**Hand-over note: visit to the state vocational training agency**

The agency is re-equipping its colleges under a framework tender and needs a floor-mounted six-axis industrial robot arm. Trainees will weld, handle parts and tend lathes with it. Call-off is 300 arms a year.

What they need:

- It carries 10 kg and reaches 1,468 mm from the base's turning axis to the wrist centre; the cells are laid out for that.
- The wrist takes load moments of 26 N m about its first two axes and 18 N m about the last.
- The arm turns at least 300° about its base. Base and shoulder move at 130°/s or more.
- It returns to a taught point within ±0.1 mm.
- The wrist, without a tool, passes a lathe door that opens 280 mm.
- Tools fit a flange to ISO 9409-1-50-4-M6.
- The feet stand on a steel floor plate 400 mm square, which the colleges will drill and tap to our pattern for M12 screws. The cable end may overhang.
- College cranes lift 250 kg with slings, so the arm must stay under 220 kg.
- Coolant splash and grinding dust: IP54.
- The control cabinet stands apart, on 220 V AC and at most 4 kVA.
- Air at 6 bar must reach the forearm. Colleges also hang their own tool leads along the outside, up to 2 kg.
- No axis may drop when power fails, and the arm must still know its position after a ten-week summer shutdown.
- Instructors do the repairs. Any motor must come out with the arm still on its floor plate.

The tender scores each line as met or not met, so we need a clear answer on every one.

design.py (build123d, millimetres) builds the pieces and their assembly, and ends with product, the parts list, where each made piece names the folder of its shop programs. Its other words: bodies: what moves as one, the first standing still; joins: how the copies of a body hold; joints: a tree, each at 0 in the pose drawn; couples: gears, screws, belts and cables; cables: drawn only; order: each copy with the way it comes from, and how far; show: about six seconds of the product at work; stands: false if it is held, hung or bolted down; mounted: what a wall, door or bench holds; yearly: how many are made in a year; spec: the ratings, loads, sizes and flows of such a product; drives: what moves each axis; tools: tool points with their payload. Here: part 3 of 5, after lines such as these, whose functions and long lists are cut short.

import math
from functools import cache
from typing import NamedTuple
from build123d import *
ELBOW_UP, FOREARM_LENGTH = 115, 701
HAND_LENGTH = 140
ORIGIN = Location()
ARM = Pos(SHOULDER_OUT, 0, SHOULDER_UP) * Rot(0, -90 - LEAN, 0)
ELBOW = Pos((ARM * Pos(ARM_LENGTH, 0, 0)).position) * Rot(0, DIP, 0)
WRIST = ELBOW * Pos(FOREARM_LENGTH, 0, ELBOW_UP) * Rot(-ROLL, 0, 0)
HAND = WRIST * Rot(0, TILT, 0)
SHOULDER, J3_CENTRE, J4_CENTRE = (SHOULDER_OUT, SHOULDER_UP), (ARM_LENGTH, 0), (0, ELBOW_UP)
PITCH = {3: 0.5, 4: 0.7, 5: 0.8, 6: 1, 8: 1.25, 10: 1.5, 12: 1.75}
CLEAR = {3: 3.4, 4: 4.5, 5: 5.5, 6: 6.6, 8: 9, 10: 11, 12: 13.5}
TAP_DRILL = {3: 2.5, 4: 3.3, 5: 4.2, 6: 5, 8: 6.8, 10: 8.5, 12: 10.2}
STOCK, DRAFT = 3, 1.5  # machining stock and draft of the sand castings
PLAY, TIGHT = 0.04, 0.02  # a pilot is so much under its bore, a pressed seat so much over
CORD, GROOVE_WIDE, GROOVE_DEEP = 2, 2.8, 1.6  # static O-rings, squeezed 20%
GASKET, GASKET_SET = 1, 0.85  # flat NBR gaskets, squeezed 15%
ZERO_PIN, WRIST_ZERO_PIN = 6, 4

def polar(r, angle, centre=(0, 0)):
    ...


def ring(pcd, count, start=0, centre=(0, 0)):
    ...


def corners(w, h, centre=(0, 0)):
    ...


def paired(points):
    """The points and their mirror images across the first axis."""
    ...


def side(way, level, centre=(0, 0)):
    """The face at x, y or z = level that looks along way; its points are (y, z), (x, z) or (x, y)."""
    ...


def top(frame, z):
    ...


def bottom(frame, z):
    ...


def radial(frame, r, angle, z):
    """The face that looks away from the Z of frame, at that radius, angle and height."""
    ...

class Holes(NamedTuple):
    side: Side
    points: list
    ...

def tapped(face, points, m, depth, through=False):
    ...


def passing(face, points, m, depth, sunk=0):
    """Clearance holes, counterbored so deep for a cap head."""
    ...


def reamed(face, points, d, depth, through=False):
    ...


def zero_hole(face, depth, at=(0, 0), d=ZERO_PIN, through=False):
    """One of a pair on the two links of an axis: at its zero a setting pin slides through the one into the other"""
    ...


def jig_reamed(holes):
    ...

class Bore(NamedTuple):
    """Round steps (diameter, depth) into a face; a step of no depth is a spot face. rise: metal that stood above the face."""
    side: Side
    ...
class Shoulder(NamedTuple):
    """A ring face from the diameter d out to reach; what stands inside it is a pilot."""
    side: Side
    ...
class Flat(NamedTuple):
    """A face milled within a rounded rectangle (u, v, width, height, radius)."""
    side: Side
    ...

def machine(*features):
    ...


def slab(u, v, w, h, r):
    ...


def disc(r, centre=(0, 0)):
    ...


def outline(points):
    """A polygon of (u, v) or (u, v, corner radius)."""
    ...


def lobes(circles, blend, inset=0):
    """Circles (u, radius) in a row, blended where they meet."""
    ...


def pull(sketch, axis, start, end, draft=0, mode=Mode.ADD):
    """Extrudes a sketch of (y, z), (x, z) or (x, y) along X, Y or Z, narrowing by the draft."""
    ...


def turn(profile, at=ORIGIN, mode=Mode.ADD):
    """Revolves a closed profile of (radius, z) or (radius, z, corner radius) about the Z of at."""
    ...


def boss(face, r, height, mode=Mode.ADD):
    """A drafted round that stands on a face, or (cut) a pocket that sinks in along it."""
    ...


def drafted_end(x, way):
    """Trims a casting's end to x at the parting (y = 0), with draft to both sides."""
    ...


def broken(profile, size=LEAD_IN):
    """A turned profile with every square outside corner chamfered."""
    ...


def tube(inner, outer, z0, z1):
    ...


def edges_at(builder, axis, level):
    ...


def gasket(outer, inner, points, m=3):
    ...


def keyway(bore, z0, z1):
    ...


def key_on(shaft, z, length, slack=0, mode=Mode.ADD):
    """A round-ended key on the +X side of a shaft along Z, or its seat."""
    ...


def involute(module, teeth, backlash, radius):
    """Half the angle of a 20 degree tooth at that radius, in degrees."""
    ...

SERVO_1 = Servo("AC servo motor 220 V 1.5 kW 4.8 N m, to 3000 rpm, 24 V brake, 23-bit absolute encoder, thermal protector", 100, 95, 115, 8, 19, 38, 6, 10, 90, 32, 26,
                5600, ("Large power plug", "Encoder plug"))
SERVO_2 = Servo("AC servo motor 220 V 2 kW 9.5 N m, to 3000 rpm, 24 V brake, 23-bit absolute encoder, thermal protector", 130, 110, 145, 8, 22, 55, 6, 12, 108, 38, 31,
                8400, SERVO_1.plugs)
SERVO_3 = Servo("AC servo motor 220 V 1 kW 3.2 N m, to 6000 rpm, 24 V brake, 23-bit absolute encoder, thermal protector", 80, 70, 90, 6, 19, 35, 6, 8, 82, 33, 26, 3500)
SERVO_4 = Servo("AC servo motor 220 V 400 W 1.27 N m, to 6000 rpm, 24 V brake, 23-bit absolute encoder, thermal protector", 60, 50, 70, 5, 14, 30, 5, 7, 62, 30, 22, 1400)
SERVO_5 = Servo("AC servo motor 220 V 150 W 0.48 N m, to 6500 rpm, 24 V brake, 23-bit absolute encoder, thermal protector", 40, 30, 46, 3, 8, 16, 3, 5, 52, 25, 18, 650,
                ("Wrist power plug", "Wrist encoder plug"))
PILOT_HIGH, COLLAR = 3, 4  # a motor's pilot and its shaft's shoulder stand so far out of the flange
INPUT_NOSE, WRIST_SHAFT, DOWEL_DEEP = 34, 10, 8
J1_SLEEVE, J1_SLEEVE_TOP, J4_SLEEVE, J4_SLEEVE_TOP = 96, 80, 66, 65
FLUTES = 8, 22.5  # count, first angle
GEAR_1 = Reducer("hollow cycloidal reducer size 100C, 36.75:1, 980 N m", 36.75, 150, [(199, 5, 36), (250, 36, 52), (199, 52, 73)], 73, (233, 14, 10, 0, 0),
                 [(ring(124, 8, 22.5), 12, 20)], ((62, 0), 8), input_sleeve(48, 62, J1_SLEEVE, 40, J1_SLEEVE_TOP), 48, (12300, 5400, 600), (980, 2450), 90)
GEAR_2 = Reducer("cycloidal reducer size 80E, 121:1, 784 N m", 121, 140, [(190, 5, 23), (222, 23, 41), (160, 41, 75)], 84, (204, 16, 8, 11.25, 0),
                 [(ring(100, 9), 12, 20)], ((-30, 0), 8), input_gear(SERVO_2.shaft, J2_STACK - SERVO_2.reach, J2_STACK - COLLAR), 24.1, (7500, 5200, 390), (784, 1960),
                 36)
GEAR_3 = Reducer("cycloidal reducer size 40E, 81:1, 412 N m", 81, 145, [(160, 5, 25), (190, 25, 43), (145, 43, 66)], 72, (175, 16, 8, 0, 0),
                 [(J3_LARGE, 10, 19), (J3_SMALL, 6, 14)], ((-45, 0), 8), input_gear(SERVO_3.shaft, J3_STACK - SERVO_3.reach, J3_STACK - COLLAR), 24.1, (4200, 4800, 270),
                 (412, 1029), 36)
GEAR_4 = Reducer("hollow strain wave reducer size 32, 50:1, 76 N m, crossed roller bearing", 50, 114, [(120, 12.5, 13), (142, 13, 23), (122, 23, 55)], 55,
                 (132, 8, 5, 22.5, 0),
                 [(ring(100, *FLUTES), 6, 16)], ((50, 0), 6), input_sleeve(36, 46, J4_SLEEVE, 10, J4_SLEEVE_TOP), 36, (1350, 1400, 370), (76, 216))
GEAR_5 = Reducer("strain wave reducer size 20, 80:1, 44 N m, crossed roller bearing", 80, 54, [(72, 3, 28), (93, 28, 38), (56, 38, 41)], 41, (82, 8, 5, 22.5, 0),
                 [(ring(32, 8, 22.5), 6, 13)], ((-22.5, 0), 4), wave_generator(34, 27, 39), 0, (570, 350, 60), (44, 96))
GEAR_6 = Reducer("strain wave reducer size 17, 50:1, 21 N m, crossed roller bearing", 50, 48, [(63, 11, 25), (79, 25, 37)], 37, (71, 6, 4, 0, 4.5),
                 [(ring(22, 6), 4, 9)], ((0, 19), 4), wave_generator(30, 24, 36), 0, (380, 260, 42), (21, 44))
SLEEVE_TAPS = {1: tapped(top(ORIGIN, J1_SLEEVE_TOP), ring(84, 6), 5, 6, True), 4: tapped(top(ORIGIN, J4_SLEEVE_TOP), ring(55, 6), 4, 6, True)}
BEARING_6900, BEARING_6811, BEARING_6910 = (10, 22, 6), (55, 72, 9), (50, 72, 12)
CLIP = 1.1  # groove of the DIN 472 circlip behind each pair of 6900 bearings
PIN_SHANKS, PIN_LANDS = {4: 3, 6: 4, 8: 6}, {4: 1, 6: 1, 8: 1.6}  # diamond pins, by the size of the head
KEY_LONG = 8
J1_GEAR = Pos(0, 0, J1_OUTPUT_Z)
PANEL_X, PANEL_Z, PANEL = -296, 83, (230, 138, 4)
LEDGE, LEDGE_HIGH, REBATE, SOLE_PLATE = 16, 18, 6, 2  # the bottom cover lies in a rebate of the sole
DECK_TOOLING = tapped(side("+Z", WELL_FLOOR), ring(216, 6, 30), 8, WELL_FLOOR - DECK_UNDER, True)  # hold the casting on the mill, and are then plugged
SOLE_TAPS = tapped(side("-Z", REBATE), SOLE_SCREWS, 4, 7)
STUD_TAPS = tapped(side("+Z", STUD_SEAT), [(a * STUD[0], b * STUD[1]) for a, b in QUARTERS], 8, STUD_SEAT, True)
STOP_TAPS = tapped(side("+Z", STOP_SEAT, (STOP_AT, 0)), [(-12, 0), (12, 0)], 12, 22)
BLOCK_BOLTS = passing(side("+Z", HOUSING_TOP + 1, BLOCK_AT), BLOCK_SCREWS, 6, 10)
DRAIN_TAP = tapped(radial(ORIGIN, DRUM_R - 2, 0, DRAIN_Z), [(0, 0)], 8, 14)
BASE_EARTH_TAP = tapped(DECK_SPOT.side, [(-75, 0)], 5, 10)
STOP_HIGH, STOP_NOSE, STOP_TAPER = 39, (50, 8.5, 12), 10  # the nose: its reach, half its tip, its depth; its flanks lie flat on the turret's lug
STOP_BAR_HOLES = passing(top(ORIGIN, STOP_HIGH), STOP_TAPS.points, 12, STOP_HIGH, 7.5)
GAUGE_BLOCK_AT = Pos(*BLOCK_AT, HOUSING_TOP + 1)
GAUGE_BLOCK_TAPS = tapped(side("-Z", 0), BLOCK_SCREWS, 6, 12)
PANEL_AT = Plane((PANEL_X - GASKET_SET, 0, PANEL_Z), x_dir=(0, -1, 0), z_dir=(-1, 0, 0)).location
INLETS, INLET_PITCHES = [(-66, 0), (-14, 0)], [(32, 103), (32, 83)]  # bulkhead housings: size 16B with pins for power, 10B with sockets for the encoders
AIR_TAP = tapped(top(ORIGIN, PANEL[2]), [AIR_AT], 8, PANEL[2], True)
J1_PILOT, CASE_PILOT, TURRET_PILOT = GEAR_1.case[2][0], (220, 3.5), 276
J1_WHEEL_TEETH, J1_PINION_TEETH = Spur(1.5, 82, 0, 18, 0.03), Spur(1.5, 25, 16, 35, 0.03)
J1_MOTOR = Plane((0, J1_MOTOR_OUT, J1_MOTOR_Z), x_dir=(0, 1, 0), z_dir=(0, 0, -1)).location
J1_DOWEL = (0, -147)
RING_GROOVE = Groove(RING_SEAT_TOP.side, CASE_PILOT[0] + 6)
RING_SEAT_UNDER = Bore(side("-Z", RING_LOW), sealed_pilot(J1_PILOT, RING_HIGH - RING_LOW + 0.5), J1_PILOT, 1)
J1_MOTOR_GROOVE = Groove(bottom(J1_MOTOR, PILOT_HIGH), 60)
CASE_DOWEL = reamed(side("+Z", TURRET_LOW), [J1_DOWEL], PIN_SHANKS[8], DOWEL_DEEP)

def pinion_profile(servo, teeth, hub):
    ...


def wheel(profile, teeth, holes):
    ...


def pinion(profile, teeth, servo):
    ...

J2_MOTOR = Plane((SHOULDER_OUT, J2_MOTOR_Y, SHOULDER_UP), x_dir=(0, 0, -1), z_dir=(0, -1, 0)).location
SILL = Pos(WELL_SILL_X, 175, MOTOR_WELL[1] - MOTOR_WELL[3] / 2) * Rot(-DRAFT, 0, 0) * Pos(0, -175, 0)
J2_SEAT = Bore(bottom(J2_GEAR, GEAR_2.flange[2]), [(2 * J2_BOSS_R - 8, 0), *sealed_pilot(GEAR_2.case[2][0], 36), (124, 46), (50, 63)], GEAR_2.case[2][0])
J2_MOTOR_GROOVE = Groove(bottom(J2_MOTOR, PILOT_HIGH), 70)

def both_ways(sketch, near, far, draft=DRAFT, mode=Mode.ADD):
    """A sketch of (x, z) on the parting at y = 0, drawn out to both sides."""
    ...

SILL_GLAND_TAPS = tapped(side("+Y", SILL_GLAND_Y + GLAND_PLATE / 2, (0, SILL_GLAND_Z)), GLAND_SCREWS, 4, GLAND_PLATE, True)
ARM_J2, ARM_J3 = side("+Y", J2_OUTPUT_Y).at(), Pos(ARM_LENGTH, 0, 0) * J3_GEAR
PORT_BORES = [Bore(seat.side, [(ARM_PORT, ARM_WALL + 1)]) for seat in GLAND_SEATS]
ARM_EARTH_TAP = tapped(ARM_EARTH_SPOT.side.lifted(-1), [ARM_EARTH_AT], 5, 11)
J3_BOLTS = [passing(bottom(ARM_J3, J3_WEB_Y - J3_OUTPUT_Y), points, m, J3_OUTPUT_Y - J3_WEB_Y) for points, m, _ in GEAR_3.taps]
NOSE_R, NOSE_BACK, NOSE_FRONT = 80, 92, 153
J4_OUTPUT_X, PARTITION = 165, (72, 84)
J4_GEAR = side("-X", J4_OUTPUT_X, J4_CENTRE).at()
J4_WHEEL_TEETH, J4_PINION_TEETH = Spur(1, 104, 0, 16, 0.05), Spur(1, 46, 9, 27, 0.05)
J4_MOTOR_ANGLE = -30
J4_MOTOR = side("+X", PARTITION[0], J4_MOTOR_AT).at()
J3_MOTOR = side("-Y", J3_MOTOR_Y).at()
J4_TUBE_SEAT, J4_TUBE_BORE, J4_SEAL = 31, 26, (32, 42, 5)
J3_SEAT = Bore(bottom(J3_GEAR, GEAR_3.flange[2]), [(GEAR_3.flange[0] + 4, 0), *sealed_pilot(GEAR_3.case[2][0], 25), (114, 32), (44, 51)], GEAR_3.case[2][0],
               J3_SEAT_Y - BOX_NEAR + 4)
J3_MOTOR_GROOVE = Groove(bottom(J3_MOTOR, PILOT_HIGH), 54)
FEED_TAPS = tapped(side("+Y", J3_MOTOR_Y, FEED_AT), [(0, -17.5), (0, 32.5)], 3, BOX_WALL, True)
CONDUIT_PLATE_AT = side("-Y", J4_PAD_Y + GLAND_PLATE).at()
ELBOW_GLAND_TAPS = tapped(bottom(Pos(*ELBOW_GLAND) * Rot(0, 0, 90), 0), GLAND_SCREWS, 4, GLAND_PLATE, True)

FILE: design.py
J4_WHEEL = broken([(17, 2), (J4_SLEEVE / 2, 2), (J4_SLEEVE / 2, 0), (J4_WHEEL_TEETH.tip, 0), (J4_WHEEL_TEETH.tip, J4_WHEEL_TEETH.z1), (J4_SEAL[1] / 2, J4_WHEEL_TEETH.z1),
                   (J4_SEAL[1] / 2, J4_WHEEL_TEETH.z1 - J4_SEAL[2] - 1), (17, J4_WHEEL_TEETH.z1 - J4_SEAL[2] - 1)], 0.3)
J4_WHEEL_HOLES = passing(top(ORIGIN, J4_WHEEL_TEETH.z1), SLEEVE_TAPS[4].points, 4, J4_WHEEL_TEETH.z1 - 2, 4)
J4_PINION = pinion_profile(SERVO_4, J4_PINION_TEETH, 26)
J4_TUBE_PRESS = J4_TUBE_SEAT + 0.06
J4_TUBE = broken([(J4_TUBE_BORE / 2, PARTITION[0]), (J4_TUBE_PRESS / 2, PARTITION[0]), (J4_TUBE_PRESS / 2, PARTITION[1]), (J4_SEAL[0] / 2, PARTITION[1]),
                  (J4_SEAL[0] / 2, J4_OUTPUT_X - 3), (J4_TUBE_BORE / 2, J4_OUTPUT_X - 3)])
J4_RING_FROM, J4_RING_TO, J4_RING_R = J4_OUTPUT_X - GEAR_4.flange[1], 162, 77
J4_RING = broken([(60.5, J4_RING_FROM), ((GEAR_4.flange[0] - PLAY) / 2, J4_RING_FROM), ((GEAR_4.flange[0] - PLAY) / 2, NOSE_FRONT + 0.2), (J4_RING_R, NOSE_FRONT + 0.2),
                  (J4_RING_R, J4_RING_TO),
                  (GEAR_4.output / 2 + 0.3, J4_RING_TO), (GEAR_4.output / 2 + 0.3, J4_RING_FROM + 1), (60.5, J4_RING_FROM + 1)])
J4_RING_HOLES = passing(top(ORIGIN, J4_RING_TO), GEAR_4.bolt_ring, 5, J4_RING_TO - J4_RING_FROM)
MARK_AT, MARK, MARK_SCREWS = (-69.5, 0), (14, 24, 15), [(0, -6.5), (0, 6.5)]
MARK_TAPS = tapped(top(Pos(*MARK_AT), J4_RING_TO), MARK_SCREWS, 3, 6)
MARK_HOLES = passing(top(ORIGIN, MARK[2]), MARK_SCREWS, 3, MARK[2], 4)
J4_ZERO_X = 169
J4_ZERO_HOLE = zero_hole(radial(ORIGIN, MARK[0] / 2, 180, J4_ZERO_X - J4_RING_TO), MARK[0], d=WRIST_ZERO_PIN, through=True)


def make_j4_wheel():
    return wheel(J4_WHEEL, J4_WHEEL_TEETH, J4_WHEEL_HOLES)


def make_j4_pinion():
    return pinion(J4_PINION, J4_PINION_TEETH, SERVO_4)


def spun(profile, *features):
    with BuildPart() as part:
        turn(profile)
        machine(*features)
    return part.part


def make_j4_cable_tube():
    return spun(J4_TUBE)


def make_j4_ring():
    return spun(J4_RING, J4_RING_HOLES, MARK_TAPS)


def make_zero_block():
    with BuildPart() as part:
        pull(slab(0, 0, *MARK[:2], 1.5), "Z", 0, MARK[2])
        machine(MARK_HOLES, J4_ZERO_HOLE)
    return part.part


# ================================================================ forearm (x along it, from the wrist's centre)
ROOT, ROOT_THICK, ROOT_R = J4_OUTPUT_X - 2 - FOREARM_LENGTH, 23, 60
TUBE_R, TUBE_WALL = (44, 48.5), 6
FLUTE_R, FLUTE_OUT, FLUTE_LONG = 12, 49, 58
LOBE_X, WRIST_R = -138, 51
NEAR_FACE, FAR_FACE, FORK_HALF, HUB_HALF = -103, 96, 53, 44
NEAR_LOBES = [(LOBE_X, 49), (-70, 58), (0, 67)]
FORK_BACK = [(-122, -70), (-93, -18, 30), (-93, 18, 30), (-122, 70)]
EARS = [polar(70, a) for a in (58, 0)]
NEAR_SCREWS = paired([(LOBE_X - 44, 0), (LOBE_X, 44), (-109, 42), (-35, 52.5), (0, 62), *EARS])
FAR_SCREWS = paired([(LOBE_X - 44, 0), (LOBE_X, 44), (-92, 44), (-46, 44), (0, 44), (44, 0)])
FAR_R, RIM = 49, 10
J5_OUTPUT_Y, J5_SEAT_Y, BELT_FLOOR = -42, -70, 62
J5_GEAR = side("-Y", J5_OUTPUT_Y).at()
SUPPORT_Y, PLATE = 62, (70, 3)
BELT_PITCH, BELT_LONG, BELT_WIDE, PULLEY_TEETH = 5, 390, 9, (20, 25)  # HTD 5M
PULLEY_R = [BELT_PITCH * n / (2 * math.pi) - 0.57 for n in PULLEY_TEETH]
MOTOR_X = -(BELT_LONG - BELT_PITCH * sum(PULLEY_TEETH) / 2) / 2
J5_MOTOR = Plane((MOTOR_X, NEAR_FACE + PLATE[1], 0), x_dir=(-1, 0, 0), z_dir=(0, -1, 0)).location
J6_MOTOR = Plane((MOTOR_X, FAR_FACE - PLATE[1], 0), x_dir=(-1, 0, 0), z_dir=(0, 1, 0)).location
PLATE_SCREWS = corners(24, 54)
AIR_PADS, AIR_PAD_UP = (-221, -321), 52  # the tool's air, and a spare outlet that is plugged

ROOT_SEAT = Bore(side("-X", ROOT), [(2 * ROOT_R + 10, 0), (GEAR_4.output, 2)], GEAR_4.output)
ROOT_RIM = Shoulder(side("-X", ROOT + ROOT_THICK + 0.5), 2 * ROOT_R, 2 * ROOT_R + 10, ROOT_THICK + 1)  # it runs inside the heads of the J4 ring's screws
J4_ZERO_SEAT = jig_reamed(zero_hole(side("-Y", -ROOT_R), 6, (J4_ZERO_X - FOREARM_LENGTH, 0), WRIST_ZERO_PIN))
J5_ZERO_Y = 57.5
J5_ZERO_HOLE = zero_hole(side("+X", WRIST_R), 16, (J5_ZERO_Y, 0), WRIST_ZERO_PIN, True)
FORE_J4 = side("-X", ROOT + 2).at()
ROOT_BOLTS = passing(top(FORE_J4, 0), GEAR_4.taps[0][0], 6, ROOT_THICK - 2)
ROOT_DOWEL = reamed(top(FORE_J4, 0), [GEAR_4.dowel[0]], PIN_SHANKS[6], DOWEL_DEEP)
CHEEK_FACES = [Flat(side(way, y), (-55, 0, 300, 170, 26)) for way, y in (("-Y", NEAR_FACE), ("+Y", FAR_FACE))]
COVER_TAPS = [tapped(face.side, points, 3, 8) for face, points in zip(CHEEK_FACES, (NEAR_SCREWS, FAR_SCREWS))]
CHEEK_TOOLING = passing(CHEEK_FACES[0].side, paired([polar(62, a) for a in (29, 105)]), 4, -NEAR_FACE - FORK_HALF)  # hold the casting on the mill
PLATE_SEATS = [Bore(top(motor, 0), [(PLATE[0] + 6, 0)], rise=PLATE[1] + 1) for motor in (J5_MOTOR, J6_MOTOR)]
PLATE_TAPS = [tapped(seat.side, PLATE_SCREWS, 4, 8) for seat in PLATE_SEATS]
J5_SEAT = Bore(top(J5_GEAR, GEAR_5.flange[1]), [(GEAR_5.flange[0] + 3, 0), (GEAR_5.case[0][0], -J5_SEAT_Y - HUB_HALF)], GEAR_5.case[0][0])
J5_TAPS = tapped(J5_SEAT.side, GEAR_5.bolt_ring, 5, 14)
SUPPORT_SEAT = Bore(side("+Y", SUPPORT_Y + 14), [(78, 0), (BEARING_6910[1], SUPPORT_Y + 14 - HUB_HALF)], BEARING_6910[1])
AIR_OUT_TAPS = [tapped(side("+Z", AIR_PAD_UP), [(x, 0)], 8, 12, True) for x in AIR_PADS]


def near_outline(inset=0):
    return lobes(NEAR_LOBES, 40, inset)


def far_outline(inset=0):
    with BuildSketch() as sketch, Locations((LOBE_X / 2, 0)):
        SlotCenterToCenter(-LOBE_X, 2 * (FAR_R - inset))
    return sketch.sketch


def with_ears(sketch):
    with BuildSketch() as eared:
        add(sketch)
        with Locations(*paired(EARS)):
            Circle(6.5)
        fillet(eared.vertices().filter_by(lambda v: v.X > 20 and abs(math.hypot(v.X, v.Y) - NEAR_LOBES[-1][1]) < 0.5), 4)
    return eared.sketch


RIM_BREAK = 0.5  # what is left of a cast chamfer behind the flange's milled rim


@cache
def forearm_skin():
    neck = ROOT + ROOT_THICK
    with BuildPart() as part:
        both_ways(far_outline(FAR_R - WRIST_R), NEAR_FACE - STOCK + 0.5, FAR_FACE + STOCK, 1)
        turn([(0, ROOT - 9), (ROOT_R + STOCK, ROOT - 9), (ROOT_R + STOCK, neck - STOCK - RIM_BREAK), (ROOT_R - RIM_BREAK, neck), (TUBE_R[0], neck, 4),
              (TUBE_R[1], -215), (TUBE_R[1], LOBE_X), (0, LOBE_X)], side("+X", 0).at())
        fillet(part.edges().filter_by(lambda e: -200 < (e @ 0.5).X < LOBE_X - 1 and abs(math.hypot((e @ 0.5).Y,
            (e @ 0.5).Z) - TUBE_R[1]) < 0.01 and abs(math.hypot((e @ 0.5).X - LOBE_X, (e @ 0.5).Z) - WRIST_R) < 2), 14)
        drafted_end(ROOT - STOCK - 0.5, -1)
        pull(near_outline(-1.2), "Y", -FORK_HALF + 8, NEAR_FACE - STOCK, 1)
        for ear in paired(EARS):
            boss(side("-Y", -FORK_HALF + 8, ear), 8, -NEAR_FACE + STOCK - FORK_HALF + 8)
        for x in AIR_PADS:
            boss(side("+Z", 40, (x, 0)), 8.5, AIR_PAD_UP - 40)
        for way, sketch, face, r, seat in ((-1, near_outline(RIM), NEAR_FACE, 60, J5_SEAT_Y - STOCK), (1, far_outline(RIM - 2), FAR_FACE, 44, SUPPORT_Y + 14 + STOCK)):
            with BuildPart(mode=Mode.SUBTRACT):
                pull(sketch, "Y", face + way * (STOCK + 1), way * BELT_FLOOR, DRAFT)
                pull(slab(LOBE_X - 18, 0, 100, 120, 3), "Y", way * (BELT_FLOOR - 1), face, DRAFT, Mode.SUBTRACT)
                pull(disc(r), "Y", way * (BELT_FLOOR - 1), seat, DRAFT, Mode.SUBTRACT)
    return part.part


BORE_FLARE = (LOBE_X - 64, -1.5), (LOBE_X - 18, 16)  # the bore widens behind the blend to the wrist box, so that the wall stays even


@cache
def forearm_room():
    """The tube's bore and the tunnel for the wrist motors."""
    with BuildPart() as part:
        r0, r1 = TUBE_R[0] - TUBE_WALL, TUBE_R[1] - TUBE_WALL
        wide = ROOT + ROOT_THICK + FLUTE_LONG
        turn([(0, ROOT - 35), (29, ROOT - 35), (30, wide), (r0 + 1, wide + 25), (r1, -215), (r1 - 3, LOBE_X), (0, LOBE_X)], side("+X", 0).at())
        for x, across in BORE_FLARE:
            with BuildSketch(Plane.YZ.offset(x)):
                Ellipse(r1 + across, r1 - 2)
        loft()
        rear = [(LOBE_X - 43, 16, 25), (LOBE_X - 18, 44, 30)]
        for front, near, far in (([(-112, 44, 5)], NEAR_FACE + 14, FAR_FACE - 14), ([(-115, 44, 4), (-99, 16, 20)], -FORK_HALF - 1, FORK_HALF + 1)):
            pull(outline([*rear, *front, *((x, -z, r) for x, z, r in reversed(rear + front))]), "Y", near, far)
        pull(outline([(LOBE_X - 39, -21.5, 16), (-113, -21.5, 4), (-113, 21.5, 4), (LOBE_X - 39, 21.5, 16)]), "Y", NEAR_FACE - 25, FAR_FACE + 25)
    return part.part


@cache
def fork_room():
    """The gap between the cheeks."""
    with BuildPart() as part:
        pull(outline([*FORK_BACK, (-122, 90), (100, 90), (100, -90), (-122, -90)]), "Y", -FORK_HALF, FORK_HALF)
        fillet(part.edges().filter_by(lambda e: abs(abs((e @ 0.5).Y) - FORK_HALF) < 1e-3 and -122 < (e @ 0.5).X < -80 and abs((e @ 0.5).Z) < 70), 8)
        for way in (-1, 1):
            boss(side("+Y" if way < 0 else "-Y", way * (FORK_HALF + 1)), 47 if way < 0 else 44, FORK_HALF - HUB_HALF - 1, Mode.SUBTRACT)
            pull(disc(34), "Y", way * (HUB_HALF - 2), way * (SUPPORT_Y + 26))
    return part.part

@cache
def flute_room():
    """The flutes that take the heads of the flange's screws."""
    with BuildPart() as part:
        for y, z in ring(2 * FLUTE_OUT, *FLUTES):
            turn([(0, 0), (FLUTE_R, 0), (FLUTE_R, FLUTE_LONG, FLUTE_R - 1), (0, FLUTE_LONG)], side("+X", ROOT + ROOT_THICK, (y, z)).at())
    return part.part


@cache
def make_forearm():
    with BuildPart() as part:
        add(forearm_skin())
        for room in (forearm_room(), fork_room(), flute_room()):
            add(room, mode=Mode.SUBTRACT)
        machine(ROOT_SEAT, ROOT_RIM, ROOT_BOLTS, ROOT_DOWEL, *CHEEK_FACES, *COVER_TAPS, CHEEK_TOOLING, *PLATE_SEATS, *PLATE_TAPS, J5_SEAT, J5_TAPS, SUPPORT_SEAT,
                *AIR_OUT_TAPS, J4_ZERO_SEAT, J5_ZERO_HOLE)
    return part.part


# Wrist covers: joint face at z = 0
COVER_FLANGE, COVER_RAISED, COVER_PAD, COVER_WALL = 8, 18.5, 23.5, 4
RAISED_LOBES, NAME_PAD = [(LOBE_X, 31), (-75, 48), (0, 48)], (-67, 0, 183, 44, 21.9)
COVER_SOLE = Flat(side("-Z", 0), (-55, 0, 300, 170, 26))
COVER_HOLES = [passing(top(ORIGIN, COVER_FLANGE), points, 3, COVER_FLANGE, 3.5) for points in (NEAR_SCREWS, FAR_SCREWS)]


def cover_casting(flange, rim, raised, hollow):
    """The skin and the room under it."""
    with BuildPart() as part:
        pull(raised, "Z", COVER_FLANGE - 1, COVER_RAISED, 5)
        fillet(edges_at(part, "Z", COVER_RAISED), 2.5)
        pull(flange, "Z", -STOCK, COVER_FLANGE, DRAFT)
        pull(slab(*NAME_PAD), "Z", COVER_RAISED, COVER_PAD, 8)
        fillet(edges_at(part, "Z", COVER_PAD), 2)
    with BuildPart() as room:
        pull(rim, "Z", -STOCK - 1, COVER_FLANGE - COVER_WALL, 3)
        pull(hollow, "Z", 0, COVER_RAISED - COVER_WALL + 0.5, 3)
        pull(slab(*NAME_PAD[:2], NAME_PAD[2] - 10, NAME_PAD[3] - 10, NAME_PAD[4] - 5), "Z", COVER_FLANGE, COVER_PAD - COVER_WALL, 3)
    return part.part, room.part


@cache
def lobed_cover_casting():
    return cover_casting(with_ears(near_outline(-0.2)), near_outline(RIM), lobes(RAISED_LOBES, 12), lobes(RAISED_LOBES, 12, COVER_WALL))


@cache
def plain_cover_casting():
    return cover_casting(far_outline(-0.2), far_outline(RIM), far_outline(17), far_outline(17 + COVER_WALL))


def cover(skin, room, holes):
    with BuildPart() as part:
        add(skin)
        add(room, mode=Mode.SUBTRACT)
        machine(COVER_SOLE, holes)
    return part.part


def make_lobed_cover():
    return cover(*lobed_cover_casting(), COVER_HOLES[0])


def make_plain_cover():
    return cover(*plain_cover_casting(), COVER_HOLES[1])


def make_lobed_gasket():
    return gasket(with_ears(near_outline(0.3)), near_outline(RIM), NEAR_SCREWS)


def make_plain_gasket():
    return gasket(far_outline(0.3), far_outline(RIM), FAR_SCREWS)


# Wrist drives
PLATE_MOTOR_TAPS = tapped(top(ORIGIN, PLATE[1]), SERVO_5.bolts, 3, PLATE[1], True)
PULLEY_WIDE, PULLEY_RIM = 13, 1.5
GROOVE_R, TOOTH_DEEP, FLARE, TIP_R = 1.65, 2.2, 6, 0.5  # the groove of HTD 5M
SLEEVE = WRIST_SHAFT, 14, 5  # between a bearing's inner ring and a pulley, mitre gear or wave generator; it runs inside a circlip's lugs
INPUT_SEAL, SEAL_WEB = (SLEEVE[1], 21, 3), 1.2  # runs on the sleeve, and keeps the grease from the belt
PULLEY_BACK = SLEEVE[2] - COLLAR
MOTOR_PULLEY = [(SERVO_5.shaft / 2, 0), (PULLEY_R[0] + 2.5, 0), (PULLEY_R[0] + 2.5, PULLEY_RIM), (PULLEY_R[0], PULLEY_RIM), (PULLEY_R[0], PULLEY_WIDE),
                (SERVO_5.shaft / 2, PULLEY_WIDE)]
SHAFT_PULLEY = [(WRIST_SHAFT / 2, PULLEY_BACK), (PULLEY_R[1], PULLEY_BACK), (PULLEY_R[1], PULLEY_WIDE - PULLEY_RIM), (PULLEY_R[1] + 2.5, PULLEY_WIDE - PULLEY_RIM),
                (PULLEY_R[1] + 2.5, PULLEY_WIDE), (WRIST_SHAFT / 2, PULLEY_WIDE)]
SHAFT_SLEEVE = broken(tube(SLEEVE[0] + TIGHT, SLEEVE[1], 0, SLEEVE[2]), 0.3)


@cache
def make_shaft_sleeve():
    return spun(SHAFT_SLEEVE)


def make_motor_plate():
    """Its slots let the motor slide back until the belt is tight."""
    with BuildPart() as part:
        with BuildSketch():
            Circle(PLATE[0] / 2)
            Circle(SERVO_5.pilot / 2 + 0.1, mode=Mode.SUBTRACT)
            with Locations(*PLATE_SCREWS):
                SlotOverall(CLEAR[4] + 4, CLEAR[4], mode=Mode.SUBTRACT)
        extrude(amount=PLATE[1])
        machine(PLATE_MOTOR_TAPS)
    return part.part


def pulley_groove(k):
    """One side of the groove that lies on +X: the centres of its root's arc and its tip's, and the way from the first to the flank."""
    root, out, flank = Vector(PULLEY_R[k] - TOOTH_DEEP + GROOVE_R, 0), Vector(polar(1, 90 + FLARE)), Vector(polar(1, FLARE))
    start = root + out * (GROOVE_R + TIP_R)
    along = math.sqrt(start.dot(flank) ** 2 + (PULLEY_R[k] - TIP_R) ** 2 - start.length ** 2) - start.dot(flank)
    return root, start + flank * along, out


def pulley(profile, k, z0, z1):
    root, tip, out = pulley_groove(k)
    foot, knee, land = (tuple(p)[:2] for p in (root + out * GROOVE_R, tip - out * TIP_R, tip.normalized() * PULLEY_R[k]))
    step = 360 / PULLEY_TEETH[k]
    with BuildLine() as tooth:
        RadiusArc(knee, land, -TIP_R)
        Line(foot, knee)
        mirror(about=Plane.XZ)
        ThreePointArc(*paired([foot, (root.X - GROOVE_R, 0)]))
        RadiusArc(land, polar(PULLEY_R[k], step - tip.get_angle(Vector(1, 0))), -PULLEY_R[k])
    with BuildSketch() as teeth:
        make_face([Rot(0, 0, n * step) * edge for n in range(PULLEY_TEETH[k]) for edge in tooth.edges()])
    with BuildPart() as part:
        turn(profile)
        turn(tube(2 * PULLEY_R[k] - 3 * TOOTH_DEEP, 3 * PULLEY_R[k], z0, z1), mode=Mode.SUBTRACT)
        pull(teeth.sketch - disc(profile[0][0] + 1), "Z", z0, z1)
        keyway(round(2 * profile[0][0]), profile[0][1], PULLEY_WIDE)
    return part.part


def make_motor_pulley():
    return pulley(MOTOR_PULLEY, 0, PULLEY_RIM, PULLEY_WIDE)


def make_shaft_pulley():
    return pulley(SHAFT_PULLEY, 1, PULLEY_BACK, PULLEY_WIDE - PULLEY_RIM)


def belt_outline(grow):
    lean = math.degrees(math.asin((PULLEY_R[1] - PULLEY_R[0]) / -MOTOR_X))
    small, large = ([polar(PULLEY_R[k] + grow, a, (x, 0)) for a in (90 + lean, far, -90 - lean)] for k, x, far in ((0, MOTOR_X, 180), (1, 0, 0)))
    with BuildSketch() as sketch:
        with BuildLine():
            ThreePointArc(*small)
            ThreePointArc(*large)
            Line(small[0], large[0])
            Line(small[2], large[2])
        make_face()
    return sketch.sketch


def make_belt():
    """The belt's back; its teeth, which lie in the pulleys' grooves, are left undrawn"""
    with BuildPart() as part:
        pull(belt_outline(1.7), "Z", 0, BELT_WIDE)
        pull(belt_outline(0.01), "Z", 0, BELT_WIDE, mode=Mode.SUBTRACT)
    return part.part


SHAFT_BAR = 13


class Shaft(NamedTuple):
    """A wrist shaft along Z: a collar between its two bearings; at each end a key, and a screw that draws the hub up to the bearing."""
    start: float
    bearings: tuple  # where each begins
    end: float
    keys: tuple

    @property
    def profile(self):
        r, a, b = (WRIST_SHAFT + TIGHT / 2) / 2, self.bearings[0] + BEARING_6900[2], self.bearings[1]
        return broken([(0, self.start), (r, self.start), (r, a), (SHAFT_BAR / 2, a), (SHAFT_BAR / 2, b), (r, b), (r, self.end), (0, self.end)], 0.3)

    @property
    def holes(self):
        return [tapped(end, [(0, 0)], 4, 10) for end in (bottom(ORIGIN, self.start), top(ORIGIN, self.end))]

    @property
    def housing(self):
        """From the circlip's groove to the shoulder, or the other way."""
        return self.bearings[0], self.bearings[1] + BEARING_6900[2]

    def make(self):
        with BuildPart() as part:
            turn(self.profile)
            for z in self.keys:
                key_on(WRIST_SHAFT, z, KEY_LONG, mode=Mode.SUBTRACT)
            machine(*self.holes)
        return part.part


MITRE_MODULE, MITRE_TEETH, MITRE_FACE, MITRE_FRONT, MITRE_BACK = 1.5, 20, 6, 12, 33
MITRE_HUB_END = MITRE_BACK - SLEEVE[2]
J6_OUTPUT_X = 124
NEAR_PULLEY, FAR_PULLEY = -NEAR_FACE - PLATE[1] + COLLAR, FAR_FACE - PLATE[1] + COLLAR
J5_HUB, J6_HUB = [z - J5_OUTPUT_Y for _, z in (GEAR_5.hub[0], GEAR_5.hub[-1])], [J6_OUTPUT_X - z for _, z in (GEAR_6.hub[-1], GEAR_6.hub[0])]  # along their shafts
J5_SHAFT = Shaft(J5_HUB[0] + 0.5, (J5_HUB[1] + SLEEVE[2], NEAR_PULLEY - COLLAR - 6), NEAR_PULLEY + PULLEY_WIDE - 0.5, (sum(J5_HUB) / 2, NEAR_PULLEY + 6))
CROSS_SHAFT = Shaft(MITRE_FRONT + 0.5, (MITRE_BACK, FAR_PULLEY - COLLAR - 6), FAR_PULLEY + PULLEY_WIDE - 0.5, (21, FAR_PULLEY + 6))
J6_SHAFT = Shaft(MITRE_FRONT + 0.5, (MITRE_BACK, J6_HUB[0] - SLEEVE[2] - 6), J6_HUB[1] - 0.5, (21, sum(J6_HUB) / 2))
J5_SEAL_Z, CROSS_SEAL_Z = (shaft.housing[1] + SEAL_WEB + INPUT_SEAL[2] for shaft in (J5_SHAFT, CROSS_SHAFT))
NEAR_AXIS, FAR_AXIS, HAND_AXIS = side("-Y", 0).at(), side("+Y", 0).at(), side("+X", 0).at()
SEAT_R, LIP_R, GROOVE_OUT = BEARING_6900[1] / 2, 9.5, 11.5


def make_j5_shaft():
    return J5_SHAFT.make()


def make_cross_shaft():
    return CROSS_SHAFT.make()


def make_j6_shaft():
    return J6_SHAFT.make()


def bearing_bore(lip, clip, web=2):
    """The bore for a shaft's bearings, from the end with the shoulder to the circlip's groove and past it."""
    way = 1 if clip > lip else -1
    return [(LIP_R, lip - web * way), (LIP_R, lip), (SEAT_R, lip), (SEAT_R, clip), (GROOVE_OUT, clip), (GROOVE_OUT, clip + way * CLIP), (SEAT_R, clip + way * CLIP)]


def seal_boss(end):
    """The end of a boss, with the seat of an input shaft's seal."""
    return [(17, end), (INPUT_SEAL[1] / 2, end), (INPUT_SEAL[1] / 2, end - INPUT_SEAL[2])]


CARRIER_FROM, CARRIER_THICK = GEAR_5.flange[2] - J5_OUTPUT_Y, 8
CARRIER_RECESS, CARRIER_STEP = GEAR_5.length - J5_OUTPUT_Y + 0.2, CARRIER_FROM + CARRIER_THICK + 4
J5_CARRIER = broken([*bearing_bore(*J5_SHAFT.housing[::-1], SEAL_WEB), (SEAT_R, CARRIER_RECESS), (GEAR_5.case[2][0] / 2, CARRIER_RECESS),
                     (GEAR_5.case[2][0] / 2, CARRIER_FROM), (GEAR_5.flange[0] / 2, CARRIER_FROM), (GEAR_5.flange[0] / 2, CARRIER_FROM + CARRIER_THICK),
                     (30, CARRIER_FROM + CARRIER_THICK), (30, CARRIER_STEP), (17, CARRIER_STEP), *seal_boss(J5_SEAL_Z)], 0.3)
J5_GREASE = tapped(top(ORIGIN, CARRIER_STEP), ring(49, 2, 90), 5, CARRIER_STEP - CARRIER_RECESS, True)  # in and out
J5_GREASE_WAYS = [Bore(bottom(Pos(*p), CARRIER_RECESS), [(11, 2)], rise=0.1) for p in ring(44, 2, 90)]
J5_CARRIER_HOLES = passing(top(ORIGIN, CARRIER_FROM + CARRIER_THICK), GEAR_5.bolt_ring, 5, CARRIER_THICK)
TRUNNION_PILOT, TRUNNION_FLANGE, SUPPORT_CLIP = 44, (70, 6), (47, 2.15)
SUPPORT_END, SUPPORT_R = SUPPORT_Y + BEARING_6910[2], (BEARING_6910[0] + TIGHT / 2) / 2
TRUNNION = broken([*bearing_bore(*CROSS_SHAFT.housing[::-1], SEAL_WEB), (SEAT_R, 30), ((TRUNNION_PILOT - PLAY) / 2, 30), ((TRUNNION_PILOT - PLAY) / 2, HUB_HALF),
                   (TRUNNION_FLANGE[0] / 2, HUB_HALF),
                   (TRUNNION_FLANGE[0] / 2, HUB_HALF + TRUNNION_FLANGE[1]), (26.5, HUB_HALF + TRUNNION_FLANGE[1]), (26.5, SUPPORT_Y), (SUPPORT_R, SUPPORT_Y),
                   (SUPPORT_R, SUPPORT_END), (SUPPORT_CLIP[0] / 2, SUPPORT_END),
                   (SUPPORT_CLIP[0] / 2, SUPPORT_END + SUPPORT_CLIP[1]), (SUPPORT_R, SUPPORT_END + SUPPORT_CLIP[1]), (SUPPORT_R, SUPPORT_END + 6), (17, SUPPORT_END + 6),
                   *seal_boss(CROSS_SEAL_Z)], 0.3)
TRUNNION_PCD = 61.5
TRUNNION_BOLTS = ring(TRUNNION_PCD, 6, 30)
TRUNNION_HOLES = passing(top(ORIGIN, HUB_HALF + TRUNNION_FLANGE[1]), TRUNNION_BOLTS, 4, TRUNNION_FLANGE[1])
TRUNNION_DOWEL = reamed(bottom(ORIGIN, HUB_HALF), [(-TRUNNION_PCD / 2, 0)], 4 + TIGHT, TRUNNION_FLANGE[1], True)
J5_ZERO_SEAT = jig_reamed(zero_hole(radial(ORIGIN, 26.5, 0, J5_ZERO_Y), 6, d=WRIST_ZERO_PIN))


def make_j5_carrier():
    return spun(J5_CARRIER, J5_CARRIER_HOLES, *J5_GREASE_WAYS, J5_GREASE)


def make_trunnion():
    return spun(TRUNNION, TRUNNION_HOLES, TRUNNION_DOWEL, J5_ZERO_SEAT)


def make_mitre_gear():
    """Straight mitre gear; the cones' apex is the origin, the teeth follow those of the equivalent spur gear."""
    m, virtual, cone = MITRE_MODULE, MITRE_TEETH * math.sqrt(2), MITRE_MODULE * MITRE_TEETH / math.sqrt(2)
    inner = 1 - MITRE_FACE / cone

    def spot(height, share=1):
        return share * (cone + height) / math.sqrt(2), share * (cone - height) / math.sqrt(2)

    def gap(share):
        rim = []
        for way, heights in ((1, (-1.25, -0.6, 0, 0.6, 1.15)), (-1, (1.15, 0.6, 0, -0.6, -1.25))):
            for h in heights:
                half = math.radians(180 / virtual - involute(m, virtual, 0.12, cone + h * m))
                r, z = spot((cone + h * m) * math.cos(half) - cone, share)
                rim.append((r, way * share * (cone + h * m) * math.sin(half), z))
        return Face(Wire.make_polygon(rim))

    with BuildPart() as part:
        heel = spot(-2 * m)
        turn([(WRIST_SHAFT / 2, MITRE_FRONT), (spot(-2 * m, inner)[0], MITRE_FRONT), spot(m, inner), spot(m), heel, (12, heel[1]), (12, MITRE_HUB_END),
              (WRIST_SHAFT / 2, MITRE_HUB_END)])
        keyway(WRIST_SHAFT, MITRE_FRONT, MITRE_HUB_END)
        space = loft([gap(inner - 0.1), gap(1.05)], ruled=True, mode=Mode.PRIVATE)
        with PolarLocations(0, MITRE_TEETH):
            add(space, mode=Mode.SUBTRACT)
    return part.part


# ================================================================ tilting body and flange (x toward the tool)
HUB_R, BARREL_R, HAND_R, BODY_FRONT, SEAT_FRONT, RETAINER_FRONT = 46, 45, 50, 74, 89, 103
NOSE_PILOT, TOOL_R, TOOL_THICK = 36, 43, 18
J6_GEAR = side("-X", J6_OUTPUT_X).at()
J6_BOLTS = ring(92, 16, 11.25)
J6_SEAL = (GEAR_6.output, 65, 7)
HAND_RIB = [(14, 40), (30, 70, 3), (64, 42)]

BODY_J5 = Bore(top(J5_GEAR, HUB_HALF + J5_OUTPUT_Y), [(2 * HUB_R + 10, 0), (GEAR_5.output, HUB_HALF + J5_OUTPUT_Y)], GEAR_5.output)
BODY_J5_BOLTS = passing(top(J5_GEAR, 0), GEAR_5.taps[0][0], 6, 12)
BODY_DOWEL = reamed(top(J5_GEAR, 0), [GEAR_5.dowel[0]], PIN_SHANKS[4], DOWEL_DEEP)
BODY_TRUNNION = Bore(top(FAR_AXIS, HUB_HALF), [(2 * HUB_R + 10, 0), (TRUNNION_PILOT, HUB_HALF - J5_OUTPUT_Y - 12)], TRUNNION_PILOT)
BODY_TRUNNION_TAPS = tapped(BODY_TRUNNION.side, TRUNNION_BOLTS, 4, 12)
BODY_TRUNNION_DOWEL = reamed(BODY_TRUNNION.side, TRUNNION_DOWEL.points, PIN_SHANKS[4], DOWEL_DEEP)
HAND_GREASE = tapped(side("-X", -HUB_R), [(0, 0)], 6, 9)  # grease goes in here, past the mitre gears to the J6 reducer, and out through its seat
HAND_GREASE_WAY = Holes(HAND_GREASE.side, [(0, 0)], TAP_DRILL[6], HUB_R - TRUNNION_PILOT / 2 + 1, through=True)
BODY_NOSE = Bore(top(HAND_AXIS, BODY_FRONT), [(2 * HAND_R + 8, 0), (NOSE_PILOT, BODY_FRONT - 10)], NOSE_PILOT)
BODY_TAPS = tapped(BODY_NOSE.side, J6_BOLTS, 4, 12.5)


@cache
def body_skin():
    with BuildPart() as part:
        both_ways(disc(HUB_R), -HUB_HALF - STOCK, HUB_HALF + STOCK)
        turn([(0, 0), (BARREL_R - 3, 0), (BARREL_R, BODY_FRONT - 22), (HAND_R, BODY_FRONT - 14, 4), (HAND_R, BODY_FRONT + 9), (0, BODY_FRONT + 9)], HAND_AXIS)
        drafted_end(BODY_FRONT + STOCK + 0.5, 1)
        for way in (1, -1):
            both_ways(outline([(x, way * z, *r) for x, z, *r in [*HAND_RIB, (60, 15), (10, 15)]]), -36, 36, 3)
    return part.part


@cache
def body_room():
    with BuildPart() as part:
        turn(tube(0, TRUNNION_PILOT - 2 * STOCK, J5_OUTPUT_Y + 12 + STOCK, HUB_HALF + 25), FAR_AXIS)
        turn(tube(0, NOSE_PILOT - 2 * STOCK, 0, BODY_FRONT + 25), HAND_AXIS)
    return part.part


@cache
def make_tilting_body():
    with BuildPart() as part:
        add(body_skin())
        add(body_room(), mode=Mode.SUBTRACT)
        machine(BODY_J5, BODY_J5_BOLTS, BODY_DOWEL, BODY_TRUNNION, BODY_TRUNNION_TAPS, BODY_TRUNNION_DOWEL, BODY_NOSE, BODY_TAPS, HAND_GREASE, HAND_GREASE_WAY)
    return part.part


J6_SEAT_X, J6_FLANGE_X = J6_OUTPUT_X - GEAR_6.flange[2], J6_OUTPUT_X - GEAR_6.flange[1]
J6_SEAT = broken([*bearing_bore(*J6_SHAFT.housing), (SEAT_R, J6_SEAT_X), (GEAR_6.flange[0] / 2, J6_SEAT_X), (GEAR_6.flange[0] / 2, SEAT_FRONT), (HAND_R, SEAT_FRONT),
                  (HAND_R, BODY_FRONT),
                  ((NOSE_PILOT - PLAY) / 2, BODY_FRONT), ((NOSE_PILOT - PLAY) / 2, MITRE_BACK - 2)], 0.3)
J6_SEAT_HOLES = passing(top(ORIGIN, SEAT_FRONT), J6_BOLTS, 4, SEAT_FRONT - BODY_FRONT)
J6_SEAT_TAPS = tapped(top(ORIGIN, J6_SEAT_X), GEAR_6.bolt_ring, 4, J6_SEAT_X - BODY_FRONT, True)
J6_OUTLET_X, J6_OUTLET_R = (BODY_FRONT + J6_SEAT_X) / 2, 15.5
J6_GREASE = tapped(radial(ORIGIN, HAND_R, 90, J6_OUTLET_X), [(0, 0)], 6, 9)
J6_GREASE_WAYS = [Holes(J6_GREASE.side, [(0, 0)], TAP_DRILL[6], HAND_R - J6_OUTLET_R + 1.6), Holes(J6_SEAT_TAPS.side, [(0, J6_OUTLET_R)], 3, J6_SEAT_X - J6_OUTLET_X)]
TOOL_BACK = HAND_LENGTH - TOOL_THICK
J6_LIP_X = TOOL_BACK - 1.8  # the seal lies against this lip
J6_RETAINER = broken([(GEAR_6.flange[0] / 2, SEAT_FRONT), (HAND_R, SEAT_FRONT), (HAND_R, RETAINER_FRONT), (42, RETAINER_FRONT), (42, TOOL_BACK - 0.5),
                      (29, TOOL_BACK - 0.5), (29, J6_LIP_X),
                      (J6_SEAL[1] / 2, J6_LIP_X), (J6_SEAL[1] / 2, J6_FLANGE_X + 0.3), (GEAR_6.flange[0] / 2, J6_FLANGE_X + 0.3)], 0.3)
J6_RETAINER_HOLES = passing(top(ORIGIN, RETAINER_FRONT), J6_BOLTS, 4, RETAINER_FRONT - SEAT_FRONT)
# The tool face is ISO 9409-1-50-4-M6
TOOL_RECESS, TOOL_RIM = (31.5, 6), (63, 8)  # diameter, and depth or length; tools centre in the one or on the other
TOOL_STEP = HAND_LENGTH - TOOL_RIM[1]
TOOL_FLANGE = broken([(0, J6_OUTPUT_X), (GEAR_6.output / 2, J6_OUTPUT_X), (GEAR_6.output / 2, TOOL_BACK), (TOOL_R, TOOL_BACK), (TOOL_R, TOOL_STEP),
                      (TOOL_RIM[0] / 2, TOOL_STEP), (TOOL_RIM[0] / 2, HAND_LENGTH),
                      (TOOL_RECESS[0] / 2, HAND_LENGTH),
                      (TOOL_RECESS[0] / 2, HAND_LENGTH - TOOL_RECESS[1]), (0, HAND_LENGTH - TOOL_RECESS[1])])
TOOL_TAPS = tapped(top(ORIGIN, HAND_LENGTH), ring(50, 4, 45), 6, 10)
TOOL_PIN = reamed(top(ORIGIN, HAND_LENGTH), [(0, 25)], 6, 7)
TOOL_BOLTS = passing(top(ORIGIN, HAND_LENGTH - TOOL_RECESS[1]), GEAR_6.taps[0][0], 4, HAND_LENGTH - TOOL_RECESS[1] - J6_OUTPUT_X, 4.5)
TOOL_DOWEL = reamed(bottom(ORIGIN, J6_OUTPUT_X), [(GEAR_6.dowel[0][0], -GEAR_6.dowel[0][1])], PIN_SHANKS[4], DOWEL_DEEP)
J6_ZERO_HOLE = zero_hole(top(ORIGIN, TOOL_STEP), TOOL_STEP - TOOL_BACK, (37.5, 0), WRIST_ZERO_PIN, True)
J6_ZERO_SEAT = jig_reamed(zero_hole(top(ORIGIN, TOOL_BACK - 0.5), 6, J6_ZERO_HOLE.points[0], WRIST_ZERO_PIN))


def make_j6_seat():
    return spun(J6_SEAT, J6_SEAT_HOLES, J6_SEAT_TAPS, J6_GREASE, *J6_GREASE_WAYS)


def make_j6_retainer():
    return spun(J6_RETAINER, J6_RETAINER_HOLES, J6_ZERO_SEAT)


def make_tool_flange():
    return spun(TOOL_FLANGE, TOOL_TAPS, TOOL_PIN, TOOL_BOLTS, TOOL_DOWEL, J6_ZERO_HOLE)


# ================================================================ where things sit
def spin(angle):
    return Rot(0, 0, angle)


def up(z):
    return Pos(0, 0, z)


def pin_at(at):
    """A pilot centres the joint and the pin only clocks it: its relieved sides face the pilot's axis and away from it."""
    return Pos(*at) * spin(math.degrees(math.atan2(at[1], at[0])))


FLIP = Rot(180, 0, 0)
MOTORS = {1: (SERVO_1, J1_MOTOR), 2: (SERVO_2, J2_MOTOR), 3: (SERVO_3, ELBOW * J3_MOTOR), 4: (SERVO_4, ELBOW * J4_MOTOR), 5: (SERVO_5, WRIST * J5_MOTOR),
          6: (SERVO_5, WRIST * J6_MOTOR)}
M1, M2, M3, M4, M5, M6 = (at for _, at in MOTORS.values())
ROTOR_4 = M4 * spin(180 + J4_MOTOR_ANGLE - 180 / J4_PINION_TEETH.teeth)  # a gap faces the wheel's tooth
INPUT_1, INPUT_4 = J1_GEAR * spin(90), ELBOW * J4_GEAR * spin(-J4_MOTOR_ANGLE)
WHEEL_1, WHEEL_4 = INPUT_1 * up(J1_SLEEVE_TOP - 2), INPUT_4 * up(J4_SLEEVE_TOP - 2)
OUTPUTS = {1: (GEAR_1, J1_GEAR), 2: (GEAR_2, ARM * ARM_J2), 3: (GEAR_3, ARM * ARM_J3), 4: (GEAR_4, WRIST * FORE_J4), 5: (GEAR_5, HAND * J5_GEAR),
           6: (GEAR_6, HAND * J6_GEAR)}
ELBOW_AXIS = ELBOW * side("+X", 0, J4_CENTRE).at()
NEAR, CROSS, SPINDLE = WRIST * NEAR_AXIS, HAND * FAR_AXIS * spin(180 / MITRE_TEETH), HAND * HAND_AXIS
SHAFTS = ((NEAR, J5_SHAFT), (CROSS, CROSS_SHAFT), (SPINDLE, J6_SHAFT))
SHAFT_BEARINGS = [at * up(z) for at, shaft in SHAFTS for z in shaft.bearings]
SHAFT_CLIPS = [NEAR * up(J5_SHAFT.bearings[0] - 1), CROSS * up(CROSS_SHAFT.bearings[0] - 1), SPINDLE * up(J6_SHAFT.housing[1])]
NEAR_JOINT, FAR_JOINT = (WRIST * face.side.at() for face in CHEEK_FACES)
SLEEVES = [NEAR * up(J5_HUB[1]), *(at * up(shaft.housing[1]) for at, shaft in SHAFTS), *(at * up(MITRE_HUB_END) for at in (CROSS, SPINDLE))]
PLUG_PLACES = {n: [at * socket.at() * spin(turned) for socket in servo.sockets] for (n, (servo, at)), turned in zip(MOTORS.items(), (-90, 90, -90, -90, 135, 135))}
GLANDS = [SILL * SILL_GLAND_TAPS.side.at(), *(ARM * port.side.at() for port in PORT_BORES), ELBOW * CONDUIT_PLATE_AT * ELBOW_GLAND_TAPS.side.at()]
BONDS, BOND_WASHER = [BASE_EARTH_TAP.places()[0], ARM * ARM_EARTH_TAP.places()[0]], (5.3, 10, 0.6)
ELBOW_FEED = ELBOW * FEED_TAPS.side.at()
AIR_IN, AIR_OUT, AIR_SPARE = (at * tap.places(GASKET_SET)[0] for at, tap in zip((PANEL_AT, WRIST, WRIST), (AIR_TAP, *AIR_OUT_TAPS)))
INLET_PLACES = [PANEL_AT * Pos(*p, PANEL[2] + GASKET_SET) for p in INLETS]
UNDER = up(-(GASKET + GASKET_SET) / 2)  # a gasket behind the face that presses on it
END_WASHERS = {"J1 pinion washer": ((6.4, 28, 2), [M1 * up(COLLAR + J1_PINION_TEETH.z1)]), "J4 pinion washer": ((5.3, 20, 1.5), [M4 * up(COLLAR + J4_PINION_TEETH.z1)]),
               "Motor pulley washer": ((3.2, 12, 1), [at * up(COLLAR + PULLEY_WIDE) for at in (M5, M6)]),
               "Shaft washer": ((4.3, 14, 1), [NEAR * up(NEAR_PULLEY + PULLEY_WIDE), CROSS * up(FAR_PULLEY + PULLEY_WIDE),
                                               *(at * up(MITRE_FRONT) * FLIP for at in (CROSS, SPINDLE)), NEAR * up(J5_HUB[0]) * FLIP, SPINDLE * up(J6_HUB[1])])}
HARD_WASHER = 1.6  # under the heads that bear on an aluminium link
HARD_WASHERS = {name: ((bore, outside, HARD_WASHER), [OUTPUTS[n][1] * at for at in OUTPUTS[n][0].output_taps[row].places(holes.depth)])
                for name, bore, outside, n, row, holes in (("J3 large washer", 10.5, 18, 3, 0, J3_BOLTS[0]), ("J3 small washer", 6.4, 11, 3, 1, J3_BOLTS[1]),
                                                           ("J4 output washer", 6.4, 11, 4, 0, ROOT_BOLTS), ("J5 output washer", 6.4, 11, 5, 0, BODY_J5_BOLTS))}
WASHERS = END_WASHERS | HARD_WASHERS
DOWELS = {"Dowel 8": (8, [*(at * pin_at(g.dowel[0]) for g, at in map(OUTPUTS.get, (1, 2, 3))), CASE_DOWEL.side.at() * pin_at(J1_DOWEL)]),
          "Dowel 6": (6, [OUTPUTS[4][1] * pin_at(GEAR_4.dowel[0])]),
          "Dowel 4": (4, [*(at * pin_at(g.dowel[0]) for g, at in map(OUTPUTS.get, (5, 6))), HAND * BODY_TRUNNION.side.at() * pin_at(*TRUNNION_DOWEL.points)])}
SQUEEZED = -GROOVE_DEEP / 2

O_RINGS = {"J1 case O-ring": (J1_PILOT, [RING_SEAT_UNDER.side.at(lift=SQUEEZED)]), "Gear case O-ring": (RING_GROOVE.bore, [RING_GROOVE.side.at(lift=SQUEEZED)]),
           "J2 case O-ring": (GEAR_2.case[2][0], [J2_SEAT.side.at(lift=SQUEEZED)]), "J3 case O-ring": (GEAR_3.case[2][0], [ELBOW * J3_SEAT.side.at(lift=SQUEEZED)]),
           **{f"J{n} output O-ring": (OUTPUTS[n][0].o_ring, [OUTPUTS[n][1] * up(-SQUEEZED)]) for n in (1, 2, 3)},
           **{f"J{n} motor O-ring": (groove.bore, [at * groove.side.at(lift=SQUEEZED)])
              for n, at, groove in ((1, ORIGIN, J1_MOTOR_GROOVE), (2, ORIGIN, J2_MOTOR_GROOVE), (3, ELBOW, J3_MOTOR_GROOVE))}}

# ---------------------------------------------------------------- screws
# Cap screws are class 12.9; where head or thread bears on aluminium they are tightened as 8.8 (M10 to 28 kN, M6 to 10, M5 to 6.5, M4 to 4).
# All are set with medium thread-locker, which also seals the plugs and the through holes; the earth screws of base and arm go in dry, on bare spot faces.
# The machined joints without an O-ring (turret covers, hatch, conduit glands, elbow lid, junction and nose, J4 motor, both faces of the J5 reducer's flange, hand)
# get liquid gasket. Neither is drawn
LENGTHS = (5, 6, 8, 10, 12, 16, 20, 25, 30, 35, 40, 45, 50, 55, 60, 65, 70)
YELLOW, BLACK = "#f2a60a paint", "blackened steel"


class Fixing(NamedTuple):
    standard: str
    m: int
    length: int
    places: list
    body: str
    finish: str


def fixing(body, frame, holes, grip, finish=BLACK, standard="ISO4762", length=0):
    """Screws in tapped holes, through so much grip; the longest stock length that a blind thread takes, or the shortest that holds well in a through one."""
    m = holes.d
    if not length:
        length = min(n for n in LENGTHS if n >= grip + min(holes.depth, 1.5 * m) - 0.6) if holes.through else max(n
            for n in LENGTHS if n <= grip + holes.depth - 1.5 * PITCH[m])
    return Fixing(standard, m, length, [frame * at for at in holes.places(grip)], body, finish)


def output_fixing(n, body, grip, row=0, finish=BLACK):
    gear, at = OUTPUTS[n]
    return fixing(body, at, gear.output_taps[row], grip, finish)


def thick(gear):
    return gear.flange[2] - gear.flange[1] - gear.bolts[4]


PLATE_BACK_TAPS = PLATE_MOTOR_TAPS._replace(side=bottom(ORIGIN, 0))
BUTTON, FLUSH = "ISO7380", "ISO4026"
FIXINGS = {
    "Stop bar screw": fixing("base", ORIGIN, STOP_TAPS, STOP_HIGH - STOP_BAR_HOLES.sink[1], YELLOW),
    "Gauge block screw": fixing("base", GAUGE_BLOCK_AT, GAUGE_BLOCK_TAPS, BLOCK_BOLTS.depth),
    "Levelling stud": fixing("base", ORIGIN, STUD_TAPS, 28, YELLOW, "ROD", 44),
    "Drain plug": fixing("base", ORIGIN, DRAIN_TAP, 0, YELLOW, length=10),
    "Deck plug": fixing("base", ORIGIN, DECK_TOOLING, 0, length=10),
    "Bottom cover screw": fixing("base", ORIGIN, SOLE_TAPS, GASKET_SET + SOLE_PLATE, standard=BUTTON),
